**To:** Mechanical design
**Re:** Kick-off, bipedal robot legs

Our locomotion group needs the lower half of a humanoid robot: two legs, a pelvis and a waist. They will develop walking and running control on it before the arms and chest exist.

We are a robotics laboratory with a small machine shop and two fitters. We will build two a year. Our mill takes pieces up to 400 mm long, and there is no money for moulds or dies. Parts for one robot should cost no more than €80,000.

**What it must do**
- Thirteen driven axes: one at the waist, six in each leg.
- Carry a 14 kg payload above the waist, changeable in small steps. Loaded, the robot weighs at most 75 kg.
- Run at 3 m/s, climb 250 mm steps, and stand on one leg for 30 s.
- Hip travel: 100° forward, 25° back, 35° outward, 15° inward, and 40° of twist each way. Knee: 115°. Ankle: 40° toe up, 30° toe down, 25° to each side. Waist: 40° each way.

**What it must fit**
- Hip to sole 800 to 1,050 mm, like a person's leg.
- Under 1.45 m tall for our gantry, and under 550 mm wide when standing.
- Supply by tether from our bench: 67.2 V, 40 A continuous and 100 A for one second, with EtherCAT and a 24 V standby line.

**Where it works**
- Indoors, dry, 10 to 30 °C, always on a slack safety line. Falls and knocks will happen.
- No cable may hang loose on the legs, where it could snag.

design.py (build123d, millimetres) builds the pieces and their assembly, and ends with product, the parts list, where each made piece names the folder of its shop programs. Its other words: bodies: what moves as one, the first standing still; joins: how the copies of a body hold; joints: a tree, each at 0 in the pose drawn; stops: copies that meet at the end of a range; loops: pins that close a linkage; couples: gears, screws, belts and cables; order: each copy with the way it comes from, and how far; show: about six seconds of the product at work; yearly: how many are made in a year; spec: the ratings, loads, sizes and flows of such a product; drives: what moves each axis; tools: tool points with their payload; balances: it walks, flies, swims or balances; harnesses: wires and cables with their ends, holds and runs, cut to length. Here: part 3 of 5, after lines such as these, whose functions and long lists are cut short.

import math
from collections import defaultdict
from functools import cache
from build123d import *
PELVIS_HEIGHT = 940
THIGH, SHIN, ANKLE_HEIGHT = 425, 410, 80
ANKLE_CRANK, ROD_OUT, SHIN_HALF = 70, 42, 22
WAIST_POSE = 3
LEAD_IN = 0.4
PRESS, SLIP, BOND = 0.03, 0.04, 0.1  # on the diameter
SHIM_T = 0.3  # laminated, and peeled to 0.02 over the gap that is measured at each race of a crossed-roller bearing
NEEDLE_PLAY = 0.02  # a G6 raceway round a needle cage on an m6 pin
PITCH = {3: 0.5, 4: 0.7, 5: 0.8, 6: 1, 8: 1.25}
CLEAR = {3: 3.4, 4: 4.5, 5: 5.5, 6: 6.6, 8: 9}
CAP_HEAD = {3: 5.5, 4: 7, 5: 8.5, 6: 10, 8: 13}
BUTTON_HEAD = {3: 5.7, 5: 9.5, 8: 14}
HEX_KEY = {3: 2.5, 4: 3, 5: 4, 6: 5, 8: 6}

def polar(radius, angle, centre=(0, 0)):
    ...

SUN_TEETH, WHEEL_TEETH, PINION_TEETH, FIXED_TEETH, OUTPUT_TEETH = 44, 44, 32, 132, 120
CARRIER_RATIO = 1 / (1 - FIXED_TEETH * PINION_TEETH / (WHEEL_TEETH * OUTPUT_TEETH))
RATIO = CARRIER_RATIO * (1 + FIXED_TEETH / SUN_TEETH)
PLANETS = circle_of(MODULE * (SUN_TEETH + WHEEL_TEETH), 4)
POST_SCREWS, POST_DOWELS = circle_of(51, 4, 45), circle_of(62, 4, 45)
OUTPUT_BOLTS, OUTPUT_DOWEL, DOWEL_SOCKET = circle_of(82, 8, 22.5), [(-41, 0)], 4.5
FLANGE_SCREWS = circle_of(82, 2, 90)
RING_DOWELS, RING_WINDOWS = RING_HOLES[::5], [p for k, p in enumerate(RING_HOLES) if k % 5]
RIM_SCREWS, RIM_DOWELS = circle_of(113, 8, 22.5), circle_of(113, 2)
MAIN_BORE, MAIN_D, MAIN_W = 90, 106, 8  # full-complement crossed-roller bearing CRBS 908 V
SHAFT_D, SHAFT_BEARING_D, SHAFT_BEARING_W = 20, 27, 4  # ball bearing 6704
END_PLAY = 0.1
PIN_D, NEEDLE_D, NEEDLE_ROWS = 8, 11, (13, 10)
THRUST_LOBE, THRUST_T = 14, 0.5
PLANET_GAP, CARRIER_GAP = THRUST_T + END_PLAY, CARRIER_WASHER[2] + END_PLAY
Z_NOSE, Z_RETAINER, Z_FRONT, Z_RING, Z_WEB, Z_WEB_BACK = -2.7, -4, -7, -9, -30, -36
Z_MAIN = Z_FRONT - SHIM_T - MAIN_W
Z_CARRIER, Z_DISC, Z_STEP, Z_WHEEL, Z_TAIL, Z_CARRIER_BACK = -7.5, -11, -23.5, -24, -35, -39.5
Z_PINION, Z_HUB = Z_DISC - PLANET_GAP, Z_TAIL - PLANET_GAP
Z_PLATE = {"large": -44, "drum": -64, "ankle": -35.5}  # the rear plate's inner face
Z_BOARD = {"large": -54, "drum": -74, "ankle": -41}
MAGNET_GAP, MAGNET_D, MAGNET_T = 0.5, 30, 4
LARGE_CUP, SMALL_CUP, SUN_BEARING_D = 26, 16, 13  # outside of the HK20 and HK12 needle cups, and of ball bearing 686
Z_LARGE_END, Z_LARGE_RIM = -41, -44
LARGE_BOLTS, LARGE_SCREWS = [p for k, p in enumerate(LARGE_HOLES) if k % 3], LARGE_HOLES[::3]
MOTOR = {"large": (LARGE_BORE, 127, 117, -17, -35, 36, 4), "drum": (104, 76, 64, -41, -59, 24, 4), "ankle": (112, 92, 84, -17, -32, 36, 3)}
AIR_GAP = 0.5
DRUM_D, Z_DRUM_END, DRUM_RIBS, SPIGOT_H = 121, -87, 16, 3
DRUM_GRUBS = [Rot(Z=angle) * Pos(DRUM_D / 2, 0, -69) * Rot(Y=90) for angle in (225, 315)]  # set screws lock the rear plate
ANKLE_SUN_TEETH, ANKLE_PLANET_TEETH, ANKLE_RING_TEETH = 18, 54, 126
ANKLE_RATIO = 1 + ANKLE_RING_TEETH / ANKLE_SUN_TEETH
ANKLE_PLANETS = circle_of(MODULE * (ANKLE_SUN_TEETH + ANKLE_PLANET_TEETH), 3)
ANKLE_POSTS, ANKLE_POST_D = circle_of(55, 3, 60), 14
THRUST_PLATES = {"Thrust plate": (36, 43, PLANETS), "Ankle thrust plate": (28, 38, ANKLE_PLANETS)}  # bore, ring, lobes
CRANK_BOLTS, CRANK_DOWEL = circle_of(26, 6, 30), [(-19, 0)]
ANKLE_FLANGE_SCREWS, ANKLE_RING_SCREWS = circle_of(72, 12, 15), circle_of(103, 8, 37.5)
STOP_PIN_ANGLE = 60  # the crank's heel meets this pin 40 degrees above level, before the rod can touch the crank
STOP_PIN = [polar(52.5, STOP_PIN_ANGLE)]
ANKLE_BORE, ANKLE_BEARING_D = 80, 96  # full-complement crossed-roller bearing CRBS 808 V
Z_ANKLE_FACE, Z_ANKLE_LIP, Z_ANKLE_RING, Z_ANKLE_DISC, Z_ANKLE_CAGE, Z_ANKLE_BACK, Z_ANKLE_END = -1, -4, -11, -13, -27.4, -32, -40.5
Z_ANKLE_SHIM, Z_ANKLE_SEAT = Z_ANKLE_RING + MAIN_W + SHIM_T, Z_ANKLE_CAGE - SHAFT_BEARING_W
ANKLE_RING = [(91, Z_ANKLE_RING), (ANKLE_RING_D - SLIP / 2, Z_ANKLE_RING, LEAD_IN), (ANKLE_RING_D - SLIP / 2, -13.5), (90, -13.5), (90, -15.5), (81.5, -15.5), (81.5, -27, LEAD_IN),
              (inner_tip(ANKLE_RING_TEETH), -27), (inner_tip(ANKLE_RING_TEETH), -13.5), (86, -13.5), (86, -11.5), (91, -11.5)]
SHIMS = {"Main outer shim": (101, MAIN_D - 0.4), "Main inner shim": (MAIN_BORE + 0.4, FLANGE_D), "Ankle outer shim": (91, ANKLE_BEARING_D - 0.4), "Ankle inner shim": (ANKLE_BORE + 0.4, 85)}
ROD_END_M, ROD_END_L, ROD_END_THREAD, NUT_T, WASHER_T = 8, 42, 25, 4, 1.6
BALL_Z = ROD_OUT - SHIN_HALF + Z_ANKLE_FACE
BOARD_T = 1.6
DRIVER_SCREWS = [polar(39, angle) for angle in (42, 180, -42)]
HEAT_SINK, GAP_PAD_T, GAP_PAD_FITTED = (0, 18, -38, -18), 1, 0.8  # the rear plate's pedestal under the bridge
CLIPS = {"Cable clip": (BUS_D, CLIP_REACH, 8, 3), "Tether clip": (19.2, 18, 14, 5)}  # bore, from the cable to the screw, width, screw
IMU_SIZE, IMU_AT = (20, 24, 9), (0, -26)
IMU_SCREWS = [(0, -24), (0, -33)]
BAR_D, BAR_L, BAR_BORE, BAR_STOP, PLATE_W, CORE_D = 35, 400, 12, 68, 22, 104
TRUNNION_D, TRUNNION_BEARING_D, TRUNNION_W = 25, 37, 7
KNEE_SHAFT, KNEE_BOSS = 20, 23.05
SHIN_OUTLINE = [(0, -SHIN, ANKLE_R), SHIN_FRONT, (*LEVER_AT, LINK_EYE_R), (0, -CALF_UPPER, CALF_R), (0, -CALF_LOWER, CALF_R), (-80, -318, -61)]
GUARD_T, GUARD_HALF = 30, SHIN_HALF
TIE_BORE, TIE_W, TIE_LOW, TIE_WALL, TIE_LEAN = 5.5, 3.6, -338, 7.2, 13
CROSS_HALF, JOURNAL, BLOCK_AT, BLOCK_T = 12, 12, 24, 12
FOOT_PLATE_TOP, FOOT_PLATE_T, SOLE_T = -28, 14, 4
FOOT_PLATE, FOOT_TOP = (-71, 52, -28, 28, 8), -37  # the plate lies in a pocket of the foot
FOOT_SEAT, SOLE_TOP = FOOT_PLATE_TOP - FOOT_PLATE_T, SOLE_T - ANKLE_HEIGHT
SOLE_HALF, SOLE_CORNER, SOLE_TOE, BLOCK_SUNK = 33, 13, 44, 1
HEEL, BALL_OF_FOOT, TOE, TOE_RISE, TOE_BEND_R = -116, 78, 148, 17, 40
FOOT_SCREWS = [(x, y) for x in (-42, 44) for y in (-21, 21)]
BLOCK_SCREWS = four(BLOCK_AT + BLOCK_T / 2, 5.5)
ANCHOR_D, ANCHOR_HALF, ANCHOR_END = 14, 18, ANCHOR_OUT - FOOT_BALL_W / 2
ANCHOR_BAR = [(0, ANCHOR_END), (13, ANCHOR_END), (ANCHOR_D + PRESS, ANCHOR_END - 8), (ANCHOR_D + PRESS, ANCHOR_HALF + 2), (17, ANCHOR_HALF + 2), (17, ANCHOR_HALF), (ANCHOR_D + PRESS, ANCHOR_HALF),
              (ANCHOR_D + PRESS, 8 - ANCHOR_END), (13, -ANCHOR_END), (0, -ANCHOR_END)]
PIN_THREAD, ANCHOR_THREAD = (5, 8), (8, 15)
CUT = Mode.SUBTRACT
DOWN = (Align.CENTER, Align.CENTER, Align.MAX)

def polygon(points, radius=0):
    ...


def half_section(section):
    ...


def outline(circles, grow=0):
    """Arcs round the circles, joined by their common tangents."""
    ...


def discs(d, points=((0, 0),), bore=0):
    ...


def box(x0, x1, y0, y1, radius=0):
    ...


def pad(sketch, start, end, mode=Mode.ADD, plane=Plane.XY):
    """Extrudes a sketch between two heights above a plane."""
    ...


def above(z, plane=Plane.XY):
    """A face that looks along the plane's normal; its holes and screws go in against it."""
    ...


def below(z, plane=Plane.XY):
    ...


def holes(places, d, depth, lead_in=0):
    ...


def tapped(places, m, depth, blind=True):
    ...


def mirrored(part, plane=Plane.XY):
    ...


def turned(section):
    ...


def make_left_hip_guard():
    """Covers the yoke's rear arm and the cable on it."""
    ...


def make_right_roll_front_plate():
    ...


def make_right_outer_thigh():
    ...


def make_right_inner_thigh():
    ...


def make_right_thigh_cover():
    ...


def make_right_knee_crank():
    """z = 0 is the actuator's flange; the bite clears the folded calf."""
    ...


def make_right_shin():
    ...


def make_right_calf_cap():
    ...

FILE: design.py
def make_anchor_bar():
    with BuildPart() as bar:
        revolve(half_section(ANCHOR_BAR), Axis.Z)
        tapped(above(ANCHOR_END)([(0, 0)]) + below(-ANCHOR_END)([(0, 0)]), *ANCHOR_THREAD)
    return bar.part


def under_foot(grow=0):
    """What lies above the sole's top, seen from the side."""
    centre = (BALL_OF_FOOT, SOLE_TOP + TOE_BEND_R)
    return outline([(HEEL - 20, centre[1], TOE_BEND_R), (*centre, TOE_BEND_R), (*polar(120, TOE_RISE, centre), TOE_BEND_R)], grow)


def make_foot():
    plan = [(HEEL + 14, -20, 14), (70, -10, 30), (TOE - 26, -10, 26), (TOE - 26, 10, 26), (70, 10, 30), (HEEL + 14, 20, 14)]
    with BuildPart() as foot:
        loft([Plane.XY.offset(z) * outline(plan, -inset) for z, inset in ((SOLE_TOP - 1, 0.5), (-54, 0), (FOOT_PLATE_TOP, 6))])
        pad(under_foot(), -50, 50, Mode.INTERSECT, Plane.XZ)
        pad(polygon([(HEEL - 10, -47), (-80, -49), (-73, FOOT_TOP), (58, FOOT_TOP), (112, -44), (134, -34), (TOE + 6, -54), (TOE + 30, 0), (HEEL - 10, 0)], 4), -50, 50, CUT, Plane.XZ)
        pad(offset(box(*FOOT_PLATE), 0.4, mode=Mode.PRIVATE), FOOT_SEAT, FOOT_TOP, CUT)
        for x0, x1, roof in ((-106, -54, -54), (-32, 0, -49), (4, 34, -49), (54, 104, -48)):
            for side in (1, -1):
                pad(box(x0, x1, side * 2, side * 27, 4), SOLE_TOP - 1, roof, CUT)
        holes(above(FOOT_SEAT)(BLOCK_SCREWS), 10, 5.5)
        holes(above(FOOT_SEAT)(FOOT_SCREWS), 6, 12)
    return foot.part


def make_sole():
    with BuildPart() as sole:
        pad(under_foot(SOLE_T), -SOLE_HALF, SOLE_HALF, plane=Plane.XZ)
        pad(under_foot(), -SOLE_HALF, SOLE_HALF, CUT, Plane.XZ)
        pad(box(HEEL + 1, TOE + 40, -SOLE_HALF, SOLE_HALF, SOLE_CORNER), -ANKLE_HEIGHT, -40, Mode.INTERSECT)
        pad(Pos(BALL_OF_FOOT, SOLE_TOP + TOE_BEND_R) * Rot(Z=TOE_RISE) * box(SOLE_TOE, 200, -60, 60), -50, 50, CUT, Plane.XZ)
    return sole.part


# ================================================================ mirrored pieces
def make_right_hip_guard():
    return mirrored(make_left_hip_guard(), Plane.XZ)


def make_left_roll_front_plate():
    return mirrored(make_right_roll_front_plate(), Plane.YZ)


def make_left_outer_thigh():
    return mirrored(make_right_outer_thigh())


def make_left_inner_thigh():
    return mirrored(make_right_inner_thigh())


def make_left_thigh_cover():
    return mirrored(make_right_thigh_cover())


def make_left_knee_crank():
    return mirrored(make_right_knee_crank(), Plane.XZ)


def make_left_shin():
    return mirrored(make_right_shin())


def make_left_calf_cap():
    return mirrored(make_right_calf_cap())


# ================================================================ bought pieces
def make_ring(bore, d, width):
    with BuildPart() as ring:
        pad(discs(d, bore=bore), 0, width)
    return ring.part


def make_needles(bore, d, width):
    return make_ring(bore + NEEDLE_PLAY, d, width)


def make_race(bore, d, width, outer):
    split_d = bore + (d - bore) * (0.5 if bore >= 50 else 0.32)
    inside, outside = (split_d + 0.1, d) if outer else (bore, split_d)
    edge = [[], [0.3]] if outer else [[0.3], []]
    return turned([(inside, 0, *edge[0]), (outside, 0, *edge[1]), (outside, width, *edge[1]), (inside, width, *edge[0])])


def make_dowel(d, length):
    return turned([(0, 0), (d, 0, LEAD_IN), (d, length, LEAD_IN), (0, length)])


def make_screw(standard, m, length):
    top = {"ISO4762": m, "ISO7380": 0.55 * m}.get(standard, 0)
    head = {"ISO4762": lambda: [(CAP_HEAD[m], top, m / 10), (CAP_HEAD[m], 0), (m, 0)],
            "ISO7380": lambda: [(0.85 * m, top), (0.9 * BUTTON_HEAD[m], 0.4 * top), (BUTTON_HEAD[m], 0.15 * top), (BUTTON_HEAD[m], 0), (m, 0)],
            "ISO10642": lambda: [(2.24 * m, 0), (m, -0.62 * m)],
            "ISO4026": lambda: [(m, 0)]}[standard]()
    with BuildPart() as screw:
        revolve(half_section([(0, top), *head, (m, -length), (0, -length)]), Axis.Z)
        with BuildSketch(Plane.XY.offset(top)):
            RegularPolygon((HEX_KEY[m] if standard == "ISO4762" else 0.6 * m) / 2, 6, major_radius=False)
        extrude(amount=-0.4 * m, mode=CUT)
    return screw.part


def make_nut():
    with BuildPart() as nut:
        with BuildSketch():
            RegularPolygon(6.5, 6, major_radius=False)
            Circle(4, mode=CUT)
        extrude(amount=NUT_T)
    return nut.part


def make_insert():
    return turned([(5, 0), (6, 0), (6, -10), (5, -10)])


def make_stator(size):
    d, bore, _, front, back, slots, end_turns = MOTOR[size]
    with BuildPart() as stator:
        revolve(half_section([(bore, front), (d - BOND, front, 0.3), (d - BOND, back), (bore, back)]), Axis.Z)
        with BuildSketch(Plane.XY.offset(back - end_turns)):
            with PolarLocations((d + bore) / 4 - 0.75, slots):
                Rectangle((d - bore) / 2 - 3, math.pi * bore / slots - 0.6)
        extrude(amount=front - back + 2 * end_turns)
    return stator.part


def make_magnet_rotor(size):
    _, stator_bore, bore, front, back, *_ = MOTOR[size]
    return turned([(bore, front), (stator_bore - 2 * AIR_GAP, front), (stator_bore - 2 * AIR_GAP, back), (bore, back, LEAD_IN)])


def make_rod_end(ball_d, _, head_d, head_w):
    """The shank points to +z, the eye's axis is y."""
    with BuildPart() as end:
        pad(discs(head_d), -head_w / 2, head_w / 2, plane=Plane.XZ)
        pad(discs(ROD_END_M - 0.2), head_d / 2 - 2, ROD_END_L - ROD_END_THREAD)
        pad(discs(ROD_END_M), ROD_END_L - ROD_END_THREAD, ROD_END_L)
        Sphere(ball_d / 2 + 0.02, rotation=(90, 0, 0), mode=CUT)
    return end.part


def make_rod_end_ball(ball_d, width, *_):
    """A ball that is wider than its sphere has a neck and a shoulder on each side."""
    with BuildPart() as ball:
        Sphere(ball_d / 2)
        Cylinder(ball_d, width, mode=Mode.INTERSECT)
        if width > ball_d:
            Cylinder(5.25, width)
            for side in (1, -1):
                pad(discs(13), side * (width / 2 - 1.2), side * width / 2)
        Cylinder(4, width, mode=CUT)
    return ball.part


def make_gap_pad():
    with BuildPart() as sheet:
        pad(box(*HEAT_SINK, 3), 0, GAP_PAD_T)
    return sheet.part


def make_weight(d):
    """Its faces step down to a rounded rim."""
    with BuildPart() as weight:
        pad(discs(d, bore=CORE_D), 1.5, PLATE_W - 1.5)
        fillet(weight.edges().filter_by(GeomType.CIRCLE).group_by(SortBy.RADIUS)[-1], 5)
        revolve(half_section([(CORE_D, 0), (d - 18, 0, 1), (d - 18, PLATE_W, 1), (CORE_D, PLATE_W)]), Axis.Z)
        pad(discs(CORE_D, bore=CORE_D - 16), 8, PLATE_W - 8)
    return weight.part


def make_weight_core():
    return turned([(BAR_D + 0.4, 0), (58, 0), (62, 2), (CORE_D - 8, 2), (CORE_D, 0), (CORE_D, 8), (CORE_D - 16, 8), (CORE_D - 16, PLATE_W - 8), (CORE_D, PLATE_W - 8),
                   (CORE_D, PLATE_W), (CORE_D - 8, PLATE_W - 2), (62, PLATE_W - 2), (58, PLATE_W), (BAR_D + 0.4, PLATE_W)])


def make_inertial_unit():
    with BuildPart() as unit:
        with Locations(IMU_AT):
            Box(*IMU_SIZE, align=DOWN)
        holes(above(0)(IMU_SCREWS), 3, 6)
    return unit.part


def make_cable_tie(y):
    """Round the shin and its guard, at that height."""
    band = Pos(0, y) * Rectangle(400, TIE_W)
    back, front = (outline(SHIN_OUTLINE) & band).bounding_box().min.X, (outline(SHIN_OUTLINE, GUARD_T) & band).bounding_box().max.X
    with BuildPart() as tie:
        pad(box(back - 1.3, front + 1.3, -SHIN_HALF - 1.3, SHIN_HALF + 1.3, 1.3), -TIE_W / 2, TIE_W / 2)
        pad(box(back, front, -SHIN_HALF, SHIN_HALF), -TIE_W / 2, TIE_W / 2, CUT)
        pad(box(back - 5, back - 1, -3, 3), -3, 3)
    return tie.part


def make_knee_tie():
    """Through the shin's tie hole and round the guard."""
    reach = TIE_WALL + GUARD_T
    with BuildPart() as tie:
        pad(box(-1.3, reach + 1.3, -SHIN_HALF - 1.3, SHIN_HALF + 1.3, 1.3), -TIE_W / 2, TIE_W / 2)
        pad(box(0, reach, -SHIN_HALF, SHIN_HALF), -TIE_W / 2, TIE_W / 2, CUT)
    return tie.part


def make_clip(bore, reach, width, m):
    """A P-clip: the cable runs along y over the origin, and the screw stands beside it."""
    with BuildPart() as clip:
        pad(discs(bore + 2, [(0, bore / 2 + 1.1)]), -width / 2, width / 2, plane=Plane.XZ)
        pad(box(0, reach + width / 2, -width / 2, width / 2), 0, 2)
        pad(discs(bore, [(0, bore / 2 + 1.1)]), -width / 2, width / 2, CUT, Plane.XZ)
        holes(above(2)([(reach, 0)]), CLEAR[m], 2)
    return clip.part


# ================================================================ parts list
BRIGHT, BLACK_PRINT = "polished aluminium", "#23252b plastic"
ALLOY, GEAR_STEEL, TOUGH_STEEL = "aluminium 7075-T6", "case-hardening steel 16MnCr5", "alloy steel 42CrMo4"
MADE = [
    (ALLOY, BRIGHT, ["Pelvis", "Large housing", "Drum", "Retainer", "Drum retainer", "Output flange", "Hip yoke", "Yoke arm", "Right roll front plate", "Left roll front plate", "Roll rear plate",
                     "Roll base", "Thigh top", "Right outer thigh", "Left outer thigh", "Right inner thigh", "Left inner thigh", "Right knee crank", "Left knee crank", "Crank cheek", "Knee link",
                     "Right shin", "Left shin", "Ankle housing", "Ankle flange", "Ankle crank", "Pillow block", "Foot plate"]),
    (ALLOY, "aluminium", ["Carrier", "Carrier plate", "Large rotor hub", "Large rear plate", "Drum rotor hub", "Drum rear plate", "Ankle carrier", "Ankle cage", "Ankle rotor hub", "Ankle rear plate",
                          "Large liner", "Drum liner"]),
    ("aluminium 6061-T6", "black paint", ["Saddle", "Bar clamp", "Pin cap"]),
    (GEAR_STEEL, "steel", ["Large sun", "Drum sun", "Planet pinion", "Planet wheel", "Ankle sun", "Ankle planet"]),
    (TOUGH_STEEL, "steel", ["Fixed ring", "Output ring", "Ankle ring", "Knee stub", "Ankle cross", "Ankle pin", "Anchor bar"]),
    ("stainless steel 304", "stainless steel", ["Long rod", "Short rod", *SHIMS]),
    ("spring steel", "steel", list(THRUST_PLATES)),
    ("phosphor bronze", "bronze", ["Cross washer"]),
    ("acetal (POM)", "black plastic", ["Thrust washer"]),
    ("steel C45", "blackened steel", ["Dumbbell bar", "Collar"]),
    ("PA12", BLACK_PRINT, ["Pelvis guard", "Hip ring", "Right hip guard", "Left hip guard", "Hip front cover", "Hip bumper", "Right thigh cover", "Left thigh cover", "Right calf cap",
                           "Left calf cap", "Hip fender", "Foot"]),
    ("foam", "black rubber", ["Shin guard", "Thigh pad"]),
    ("rubber NR", "black rubber", ["Sole", "Knee buffer", "Cable grip"]),
    ("FR4", "green plastic", ["Driver board"]),
    ("FR4", "white plastic", ["Hub board"]),
]
PIECES = {name: {"folder": name.lower().replace(" ", "_"), "material": material, "finish": finish} for material, finish, names in MADE for name in names}


def thread(m, start, end, male=False):
    return {"male": male, "d": m, "pitch": PITCH[m], "from": start, "to": end}


# Bearings: name in the catalogue, bore, outside, width, grams
BEARINGS = {"Main bearing": ("full-complement crossed roller bearing CRBS 908 V UU 90x106x8", MAIN_BORE, MAIN_D, MAIN_W, 135),
            "Ankle bearing": ("full-complement crossed roller bearing CRBS 808 V UU 80x96x8", ANKLE_BORE, ANKLE_BEARING_D, MAIN_W, 122),
            "Rotor bearing": ("thin ball bearing 6704-2RS 20x27x4", SHAFT_D, SHAFT_BEARING_D, SHAFT_BEARING_W, None),
            "Sun bearing": ("BEARING 686", 6, SUN_BEARING_D, 5, None),
            "Trunnion bearing": ("BEARING 6805", TRUNNION_D, TRUNNION_BEARING_D, TRUNNION_W, None)}
NEEDLES = {"Planet needles": ("needle roller bearing cage K 8x11x13", PIN_D, NEEDLE_D, NEEDLE_ROWS[0], 2.6),
           "Pinion needles": ("needle roller bearing cage K 8x11x10", PIN_D, NEEDLE_D, NEEDLE_ROWS[1], 2),
           "Carrier needles": ("drawn cup needle roller bearing HK2012", SHAFT_D, LARGE_CUP, 12, 14),
           "Knee needles": ("drawn cup needle roller bearing HK2010", KNEE_SHAFT, LARGE_CUP, 10, 12),
           "Pin needles": ("full-complement drawn cup needle roller bearing HN1210", JOURNAL, SMALL_CUP, 10, 5)}
MOTOR_DATA = {"large": ("frameless torque motor 154x18, 67 V, 0.32 Nm/A, 50 A peak, with thermistor", 620, 210),
              "drum": ("frameless torque motor 104x18, 67 V, 0.2 Nm/A, 45 A peak, with thermistor", 470, 155),
              "ankle": ("frameless torque motor 112x15, 67 V, 0.44 Nm/A, 50 A peak, with thermistor", 330, 108)}
for name, (catalogue, *_, grams) in BEARINGS.items():
    PIECES |= {f"{name} {race}": {"bought": catalogue, "finish": "steel"} | ({"grams": grams / 2} if grams else {}) for race in ("inner", "outer")}
for name, (catalogue, *_, grams) in NEEDLES.items():
    PIECES[name] = {"bought": catalogue, "finish": "steel", "material": "bearing steel 100Cr6", "grams": grams}
for size, (catalogue, stator_grams, rotor_grams) in MOTOR_DATA.items():
    PIECES[f"{size.title()} stator"] = {"bought": catalogue, "finish": "copper", "grams": stator_grams}
    PIECES[f"{size.title()} magnet rotor"] = {"bought": catalogue, "finish": "steel", "grams": rotor_grams}
for name, catalogue, grams in (("Crank rod end", "rod end ISO 12240-4 series K, M8 male, 8 mm bore", (24, 10)), ("Foot rod end", "high-misalignment rod end, M8 male, 8 mm bore", (28, 26))):
    PIECES[name] = {"bought": catalogue, "finish": "steel", "grams": grams[0], "threads": [thread(ROD_END_M, [0, 0, ROD_END_L - ROD_END_THREAD], [0, 0, ROD_END_L], male=True)]}
    PIECES[f"{name} ball"] = {"bought": catalogue, "finish": "chrome", "grams": grams[1]}
PIECES |= {
    "Encoder ring": {"bought": "diametric ring magnet 30x20x4, N42SH", "finish": "nickel", "grams": 12},
    "Carrier washer": {"bought": "self-lubricating polymer thrust washer 20x30x1.5", "material": "PA6-GF30", "finish": "grey plastic"},
    "Dowel sleeve": {"bought": "hardened dowel sleeve 6x4.2x10", "material": "bearing steel 100Cr6", "finish": "steel"},
    "Gap pad": {"bought": "insulating silicone thermal pad 18x20x1, 3 W/mK", "material": "silicone", "finish": "grey rubber"},
    "Jam nut": {"bought": "ISO4035 M8"},
    "Washer": {"bought": "ISO7089 M8"},
    "Threaded insert": {"bought": "INSERT M5x10"},
    "Large weight": {"bought": "chromed dumbbell plate 3 kg with rubber centre", "finish": "chrome", "material": "cast iron", "grams": 2750},
    "Large weight centre": {"bought": "chromed dumbbell plate 3 kg with rubber centre", "finish": "black plastic", "grams": 250},
    "Small weight": {"bought": "chromed dumbbell plate 2 kg with rubber centre", "finish": "chrome", "material": "cast iron", "grams": 1750},
    "Small weight centre": {"bought": "chromed dumbbell plate 2 kg with rubber centre", "finish": "black plastic", "grams": 250},
    "Inertial unit": {"bought": "inertial measurement unit 3.3 V 0.3 W, UART", "finish": "#1d7a4c plastic", "grams": 9, "threads": [thread(3, [x, y, 0], [x, y, -6]) for x, y in IMU_SCREWS]},
    "Shin tie": {"bought": "cable tie 3.6 x 300", "finish": "black plastic", "material": "PA6", "grams": 2},
    "Knee tie": {"bought": "cable tie 3.6 x 200", "finish": "black plastic", "material": "PA6", "grams": 1},
    "Cable clip": {"bought": "nylon P-clip 6.4 mm", "finish": "black plastic", "material": "PA6", "grams": 1},
    "Tether clip": {"bought": "nylon P-clip 19 mm", "finish": "black plastic", "material": "PA6", "grams": 2},
}

# ================================================================ putting it together
# Loads, rated and (peak). Knee link: 1.9 (5.5) kN square to its crank, 4.5 kN at the ends of the range; the peak torque is for 30 to 100 degrees of knee,
# and the controller halves it toward the ends. Ankle rods: 0.7 (4.1) kN at the worst angle; the long one buckles at 16.7, and the ankle bearing takes (6.6) of its static 15 kN.
# Tooth roots: output ring 305 (885) MPa and fixed ring 285 (830), both hardened to 52 HRC; ankle sun 95 (555), with (1490) on its flanks.
PLACES, BODIES = defaultdict(list), defaultdict(list)
JOINS, JOINTS, STOPS, LOOPS, COUPLES, DRIVES, STAGES = [], [], [], [], [], [], []
# Cap screws are class 12.9, button and countersunk heads 10.9; all go in with medium threadlocker.
SCREW_KINDS = {"Cap": "ISO4762", "Button": "ISO7380", "Flat": "ISO10642", "Set": "ISO4026"}
FLIP = Rot(X=180)


def point(frame, x=0, y=0, z=0):
    return [round(v, 4) for v in (frame * Pos(x, y, z)).position]


def way(frame, x=0, y=0, z=0):
    return [round(v, 7) for v in (frame * Pos(x, y, z)).position - frame.position]


def facing(origin, x_dir, z_dir):
    return Plane(origin, x_dir, z_dir).location


class Stage:
    """A sub-assembly: its copies in the order in which they are fitted. Places are in the stage's frame."""

    def __init__(self, name, frame):
        self.name, self.frame, self.steps = name, frame, []

    def place(self, piece, body, at=Location()):
        PLACES[piece].append(self.frame * at)
        BODIES[body].append(f"{piece}-{len(PLACES[piece])}")
        return BODIES[body][-1]

    def step(self, copies, side, travel=120, **words):
        move = {"from": way(self.frame, *side), "travel": travel} if self.steps and not words else {}
        self.steps.append({"put": copies, **move, **words})

    def put(self, piece, body, at=Location(), side=(0, 0, 1), join=None, **words):
        copies = [self.place(piece, body, p) for p in (at if isinstance(at, list) else [at])]
        self.step(copies, side, **words)
        JOINS.extend([copy, *join] for copy in copies if join)
        return copies if isinstance(at, list) else copies[0]

    def screws(self, kind, m, length, body, places):
        piece = f"{kind} screw M{m}x{length}"
        PIECES[piece] = {"bought": f"{SCREW_KINDS[kind]} M{m}x{length}", "finish": "zinc steel" if kind == "Button" else "blackened steel"}
        return self.put(piece, body, places, way(places[0], z=1), travel=length + 25)

    def dowels(self, d, length, body, places, pressed_in):
        piece = f"Dowel {d}x{length}"
        PIECES[piece] = {"bought": f"hardened dowel pin ISO 8734 {d}x{length}", "material": "bearing steel 100Cr6", "finish": "steel"}
        return self.put(piece, body, places, way(places[0], z=1), (pressed_in, "press"))

    def bearing(self, name, inner_body, outer_body, at, side, shaft=None, seat=None):
        races = [self.place(f"{name} inner", inner_body, at), self.place(f"{name} outer", outer_body, at)]
        self.step(races, side)
        # An inner ring is a light press (j5) on a shaft that is drawn at its nominal size
        JOINS.extend([race, other, "press"] for race, other in zip(races, (shaft, seat)) if other)
        return races[0]

    def clip(self, piece, body, screw, length):
        """Screws a P-clip down, and gives its hold."""
        bore, reach, _, m = CLIPS[piece]
        seat = screw * Pos(X=-reach)
        copy = self.put(piece, body, seat, way(screw, z=1), travel=40)
        self.screws("Button", m, length, body, [screw * Pos(Z=2)])
        return {"by": copy, "at": point(self.frame * seat, z=bore / 2 + 1.1), "along": way(self.frame * seat, y=1)}

    def take(self, stage, side=(0, 0, 1), travel=200, **words):
        STAGES.append({"group": stage.name, "steps": stage.steps})
        self.step(["@" + stage.name], side, travel, **words)


def hinge(name, on, moves, frame, axis=(0, 0, 1), limits=None, pose=0):
    JOINTS.append({"name": name, "type": "hinge", "on": on, "moves": moves, "at": point(frame), "axis": way(frame, *axis)} | ({"range": [v - pose for v in limits]} if limits else {}))
    return JOINTS[-1]


def geared(follows, drive, ratio, between):
    COUPLES.append({"follows": follows, "drive": drive, "ratio": ratio, "between": between, "planet": True})


def turn_between(case, output):
    x, y, _ = way(case.inverse() * output, x=1)
    return math.degrees(math.atan2(y, x))


FRONT, REAR = (0, 0, 1), (0, 0, -1)


def rotor_set(unit, size, sun_gear, rotor_turn):
    """A rotor hub with its magnets."""
    spool, rotor, title = Stage(f"{unit.name} rotor set", unit.frame), f"{unit.name} rotor", size.title()
    unit.hub = spool.put(f"{title} rotor hub", rotor, rotor_turn, join=(sun_gear, "glue" if size == "ankle" else "press"))
    unit.magnets = spool.put(f"{title} magnet rotor", rotor, join=(unit.hub, "glue"))
    return spool


def fit_motor(unit, size, case, housing, sun_gear, rotor_turn, spin):
    """From the rear: stator, rotor, rear plate, encoder magnet and driver. The ankle's rotor has come in with its cage."""
    rotor, title, rear = f"{unit.name} rotor", size.title(), Rot(Z=spin)
    unit.stator = unit.put(f"{title} stator", case, rear, REAR, (housing, "glue"))
    if size != "ankle":
        unit.take(rotor_set(unit, size, sun_gear, rotor_turn), REAR)
    back = Stage(f"{unit.name} rear plate set", unit.frame * rear)
    unit.plate = back.put(f"{title} rear plate", case, join=None if size == "large" else (housing, "press"))
    if size != "ankle":
        back.bearing("Rotor bearing", rotor, case, Pos(Z=Z_PLATE[size] - SHAFT_BEARING_W), FRONT, sun_gear, unit.plate)
    back.put("Gap pad", case, Pos(Z=Z_BOARD[size]), REAR, (unit.plate, "glue"))
    unit.take(back, REAR)
    if size == "large":
        unit.screws("Flat", 3, 8, case, below(Z_LARGE_RIM)(LARGE_SCREWS))
    for grub in DRUM_GRUBS if size == "drum" else ():
        unit.screws("Set", 4, 6, case, [grub * Pos(Z=6 - (DRUM_D - MAIN_D) / 2 + PRESS)])
    unit.put("Encoder ring", rotor, Pos(Z=Z_BOARD[size] + MAGNET_GAP), REAR, (unit.hub if size == "ankle" else sun_gear, "glue"))
    board = rear * Pos(Z=Z_BOARD[size]) * FLIP
    unit.driver = unit.put("Driver board", case, board, REAR)
    unit.last = unit.screws("Button", 3, 6, case, [board * p for p in above(BOARD_T)(DRIVER_SCREWS)])[-1]
    unit.size, unit.board = size, unit.frame * board


def actuator(name, size, joint, case, output, frame, output_frame, retainer="Drum retainer", middle=0, spin=0):
    """A hollow 20:1 actuator between two bodies. middle: how far the retainer is turned, to the middle of the joint's travel."""
    unit, rotor, carrier = Stage(name, frame), f"{name} rotor", f"{name} carrier"
    angle = turn_between(frame, output_frame)
    carrier_turn, sun_turn, out = Rot(Z=CARRIER_RATIO * angle), Rot(Z=RATIO * angle + 180 / SUN_TEETH), Rot(Z=angle)
    planet_ratio = -CARRIER_RATIO * FIXED_TEETH / WHEEL_TEETH

    unit.housing = unit.put("Drum" if size == "drum" else "Large housing", case)
    unit.dowels(6, 12, case, above(Z_WEB_BACK)(RING_DOWELS), unit.housing)
    fixed_ring = unit.put("Fixed ring", case)

    gears = Stage(f"{name} gear set", frame * carrier_turn)
    spider = gears.put("Carrier", carrier)
    gears.put("Carrier needles", carrier, Pos(Z=Z_STEP + CARRIER_GAP + 0.5), join=(spider, "press"))
    gears.dowels(PIN_D, 32, carrier, below(Z_CARRIER)(PLANETS), spider)
    gears.dowels(3, 10, carrier, below(Z_HUB + 6.5)(POST_DOWELS), spider)
    gears.put("Thrust plate", carrier, Pos(Z=Z_DISC - THRUST_T), REAR)
    gears.put("Carrier washer", carrier, Pos(Z=Z_STEP + END_PLAY), REAR)
    planets = []
    for k, centre in enumerate(PLANETS, 1):
        body = f"{name} planet {k}"
        planet = Stage(f"{body} set", gears.frame * Pos(centre) * Rot(Z=planet_ratio * angle))
        pinion = planet.put("Planet pinion", body)
        wheel = planet.put("Planet wheel", body, side=REAR, join=(pinion, "glue"))
        planet.put("Planet needles", body, Pos(Z=Z_TAIL + END_PLAY))
        planet.put("Pinion needles", body, Pos(Z=Z_PINION - END_PLAY - NEEDLE_ROWS[1]))
        gears.take(planet, REAR)
        planets.append((body, planet.frame, pinion, wheel))
    sun_gear = gears.put(f"{size.title()} sun", rotor, carrier_turn.inverse() * sun_turn, REAR)
    gears.put("Thrust plate", carrier, Pos(Z=Z_HUB), REAR)
    gears.put("Carrier plate", carrier, side=REAR)
    gears.screws("Flat", 3, 10, carrier, below(Z_CARRIER_BACK)(POST_SCREWS))
    gears.put("Carrier washer", carrier, Pos(Z=Z_FRONT - CARRIER_GAP))
    unit.take(gears)

    output_ring = unit.put("Output ring", output, out)
    unit.bearing("Main bearing", output, case, Pos(Z=Z_MAIN), FRONT)
    unit.put("Main outer shim", case, Pos(Z=Z_FRONT - SHIM_T))
    unit.dowels(4, 8, case, [Rot(Z=middle) * p for p in above(Z_FRONT - 5)(RIM_DOWELS)], unit.housing)
    collar = unit.put(retainer, case, Rot(Z=middle))
    unit.screws("Cap", 3, 8, case, above(Z_RETAINER)(RIM_SCREWS))
    front = Stage(f"{name} flange set", output_frame)
    flange = front.put("Output flange", output)
    front.bearing("Rotor bearing", rotor, output, Pos(Z=Z_NOSE - SHAFT_BEARING_W), REAR, sun_gear, flange)
    front.put("Main inner shim", output, Pos(Z=Z_FRONT - SHIM_T), REAR)
    unit.take(front)
    unit.dowels(4, 18, output, [out * p for p in above(Z_RING - 5)(OUTPUT_DOWEL)], output_ring)
    unit.screws("Cap", 3, 10, output, [out * p for p in above(-3.5)(FLANGE_SCREWS)])
    unit.liner = unit.put(f"{size.title()} liner", output, join=(flange, "press"))
    fit_motor(unit, size, case, unit.housing, sun_gear, sun_turn, spin)
    STOPS.extend({"joint": joint["name"], "at": end, "between": [flange, collar]} for end in joint.get("range", ()))

    sense = round(Vector(joint["axis"]).dot(Vector(way(frame, z=1)))) * (1 if joint["moves"] == output else -1)
    hinge(rotor, case, rotor, frame)
    hinge(carrier, case, carrier, frame)
    for body, planet_frame, pinion, wheel in planets:
        hinge(body, carrier, body, planet_frame)
        geared(body, joint["name"], sense * planet_ratio, [pinion, output_ring])
    geared(carrier, body, -WHEEL_TEETH / FIXED_TEETH, [fixed_ring, wheel])
    geared(rotor, body, RATIO / planet_ratio, [sun_gear, wheel])
    return unit


def ankle_actuator(name, case, frame, output_frame, spin, up):
    """An 8:1 actuator whose carrier turns a crank. up: the sense in which the crank rises to its stop pin."""
    unit, rotor, crank = Stage(name, frame * Rot(Z=(up - 1) * STOP_PIN_ANGLE)), f"{name} rotor", f"{name} crank"
    angle, planet_ratio = turn_between(frame, output_frame), -ANKLE_RING_TEETH / ANKLE_PLANET_TEETH
    sun_turn = Rot(Z=ANKLE_RATIO * angle + 180 / ANKLE_SUN_TEETH)
    hinge(crank, case, crank, frame)
    hinge(rotor, case, rotor, frame)

    unit.housing = unit.put("Ankle housing", case)
    unit.dowels(5, 16, case, above(Z_ANKLE_RING)(STOP_PIN), unit.housing)
    unit.put("Ankle outer shim", case, Pos(Z=Z_ANKLE_SHIM - SHIM_T), REAR)
    unit.bearing("Ankle bearing", crank, case, Pos(Z=Z_ANKLE_RING), REAR)
    front = Stage(f"{name} carrier set", output_frame)
    carrier = front.put("Ankle carrier", crank)
    front.dowels(PIN_D, 28, crank, below(Z_ANKLE_LIP)(ANKLE_PLANETS), carrier)
    front.dowels(4, 18, crank, above(Z_ANKLE_DISC + 0.5)(CRANK_DOWEL), carrier)
    sun_gear = front.place("Ankle sun", rotor, Rot(Z=-angle) * sun_turn)
    front.bearing("Sun bearing", rotor, crank, Pos(Z=Z_ANKLE_DISC), REAR, sun_gear, carrier)
    unit.take(front, REAR)
    ring = unit.put("Ankle ring", case, side=REAR)
    unit.screws("Flat", 3, 8, case, below(ANKLE_RING[2][1])(ANKLE_RING_SCREWS))

    unit.frame = output_frame
    unit.put("Ankle thrust plate", crank, Pos(Z=Z_ANKLE_DISC - THRUST_T), REAR)
    for k, centre in enumerate(ANKLE_PLANETS, 1):
        body, at = f"{name} planet {k}", Pos(centre) * Rot(Z=planet_ratio * angle)
        unit.put("Planet needles", body, at * Pos(Z=Z_ANKLE_CAGE + PLANET_GAP + END_PLAY), REAR)
        planet = unit.put("Ankle planet", body, at, REAR)
        hinge(body, crank, body, output_frame * at)
        geared(body, crank, planet_ratio, [planet, ring])
    geared(rotor, body, ANKLE_RATIO / planet_ratio, [sun_gear, planet])
    unit.put("Ankle thrust plate", crank, Pos(Z=Z_ANKLE_CAGE), REAR)
    # The hub takes the tooth of the spline that brings its windows over the cage's screws.
    spool = rotor_set(unit, "ankle", sun_gear, Rot(Z=math.remainder(turn_between(output_frame, frame * sun_turn), 360 / ANKLE_SUN_TEETH)))
    spool.step([sun_gear], FRONT)
    back = Stage(f"{name} cage set", output_frame)
    race = back.bearing("Rotor bearing", rotor, crank, Pos(Z=Z_ANKLE_SEAT), FRONT, seat=back.put("Ankle cage", crank))
    back.take(spool, REAR)  # a sleeve between the posts backs the rotor bearing's inner ring
    unit.take(back, REAR)  # a pin through the carrier's bore backs the sun bearing's inner ring, until the flange shuts it
    unit.screws("Cap", 4, 20, crank, below(Z_ANKLE_BACK + 7)(ANKLE_POSTS))
    unit.put("Ankle inner shim", crank, Pos(Z=Z_ANKLE_SHIM - SHIM_T))
    unit.put("Ankle flange", crank)
    unit.screws("Flat", 3, 10, crank, above(0)(ANKLE_FLANGE_SCREWS))
    unit.frame = frame
    fit_motor(unit, "ankle", case, unit.housing, sun_gear, sun_turn, spin)
    JOINS.append([race, unit.hub, "press"])
    return unit


# N m rated and peak, and degrees a second. A peak is torque constant x peak current x ratio, without losses; the rated torques are estimates.
# Above rated, a drive holds for a minute, until its thermistor lowers the current: so the hip roll's 110 on one leg with the payload, and a crank's 46 on one forefoot.
# both cranks work pitch and roll together, and each is listed under one of them
RATING = {"large": (110, 320, 570), "drum": (70, 180, 800), "ankle": (30, 176, 1140)}


def driven(joint, unit, **words):
    rated, peak, speed = RATING[unit.size]
    DRIVES.append({"joint": joint, "by": [unit.stator, unit.magnets], "rated": rated, "peak": peak, "speed": speed, "brake": False, **words})


def crank_angle(frame, anchor, length, side):
    """Where a crank stands in its actuator's frame, for its rod to reach the anchor."""
    x, y, z = point(frame.inverse() * anchor)
    flat = length ** 2 - (z - BALL_Z) ** 2
    return math.degrees(math.atan2(y, x) + side * math.acos((x * x + y * y + ANKLE_CRANK ** 2 - flat) / (2 * ANKLE_CRANK * math.hypot(x, y))))


SIDE_VIEW = Rot(X=90)
PELVIS = Pos(Z=PELVIS_HEIGHT)
TORSO = PELVIS * Rot(Z=WAIST_POSE)
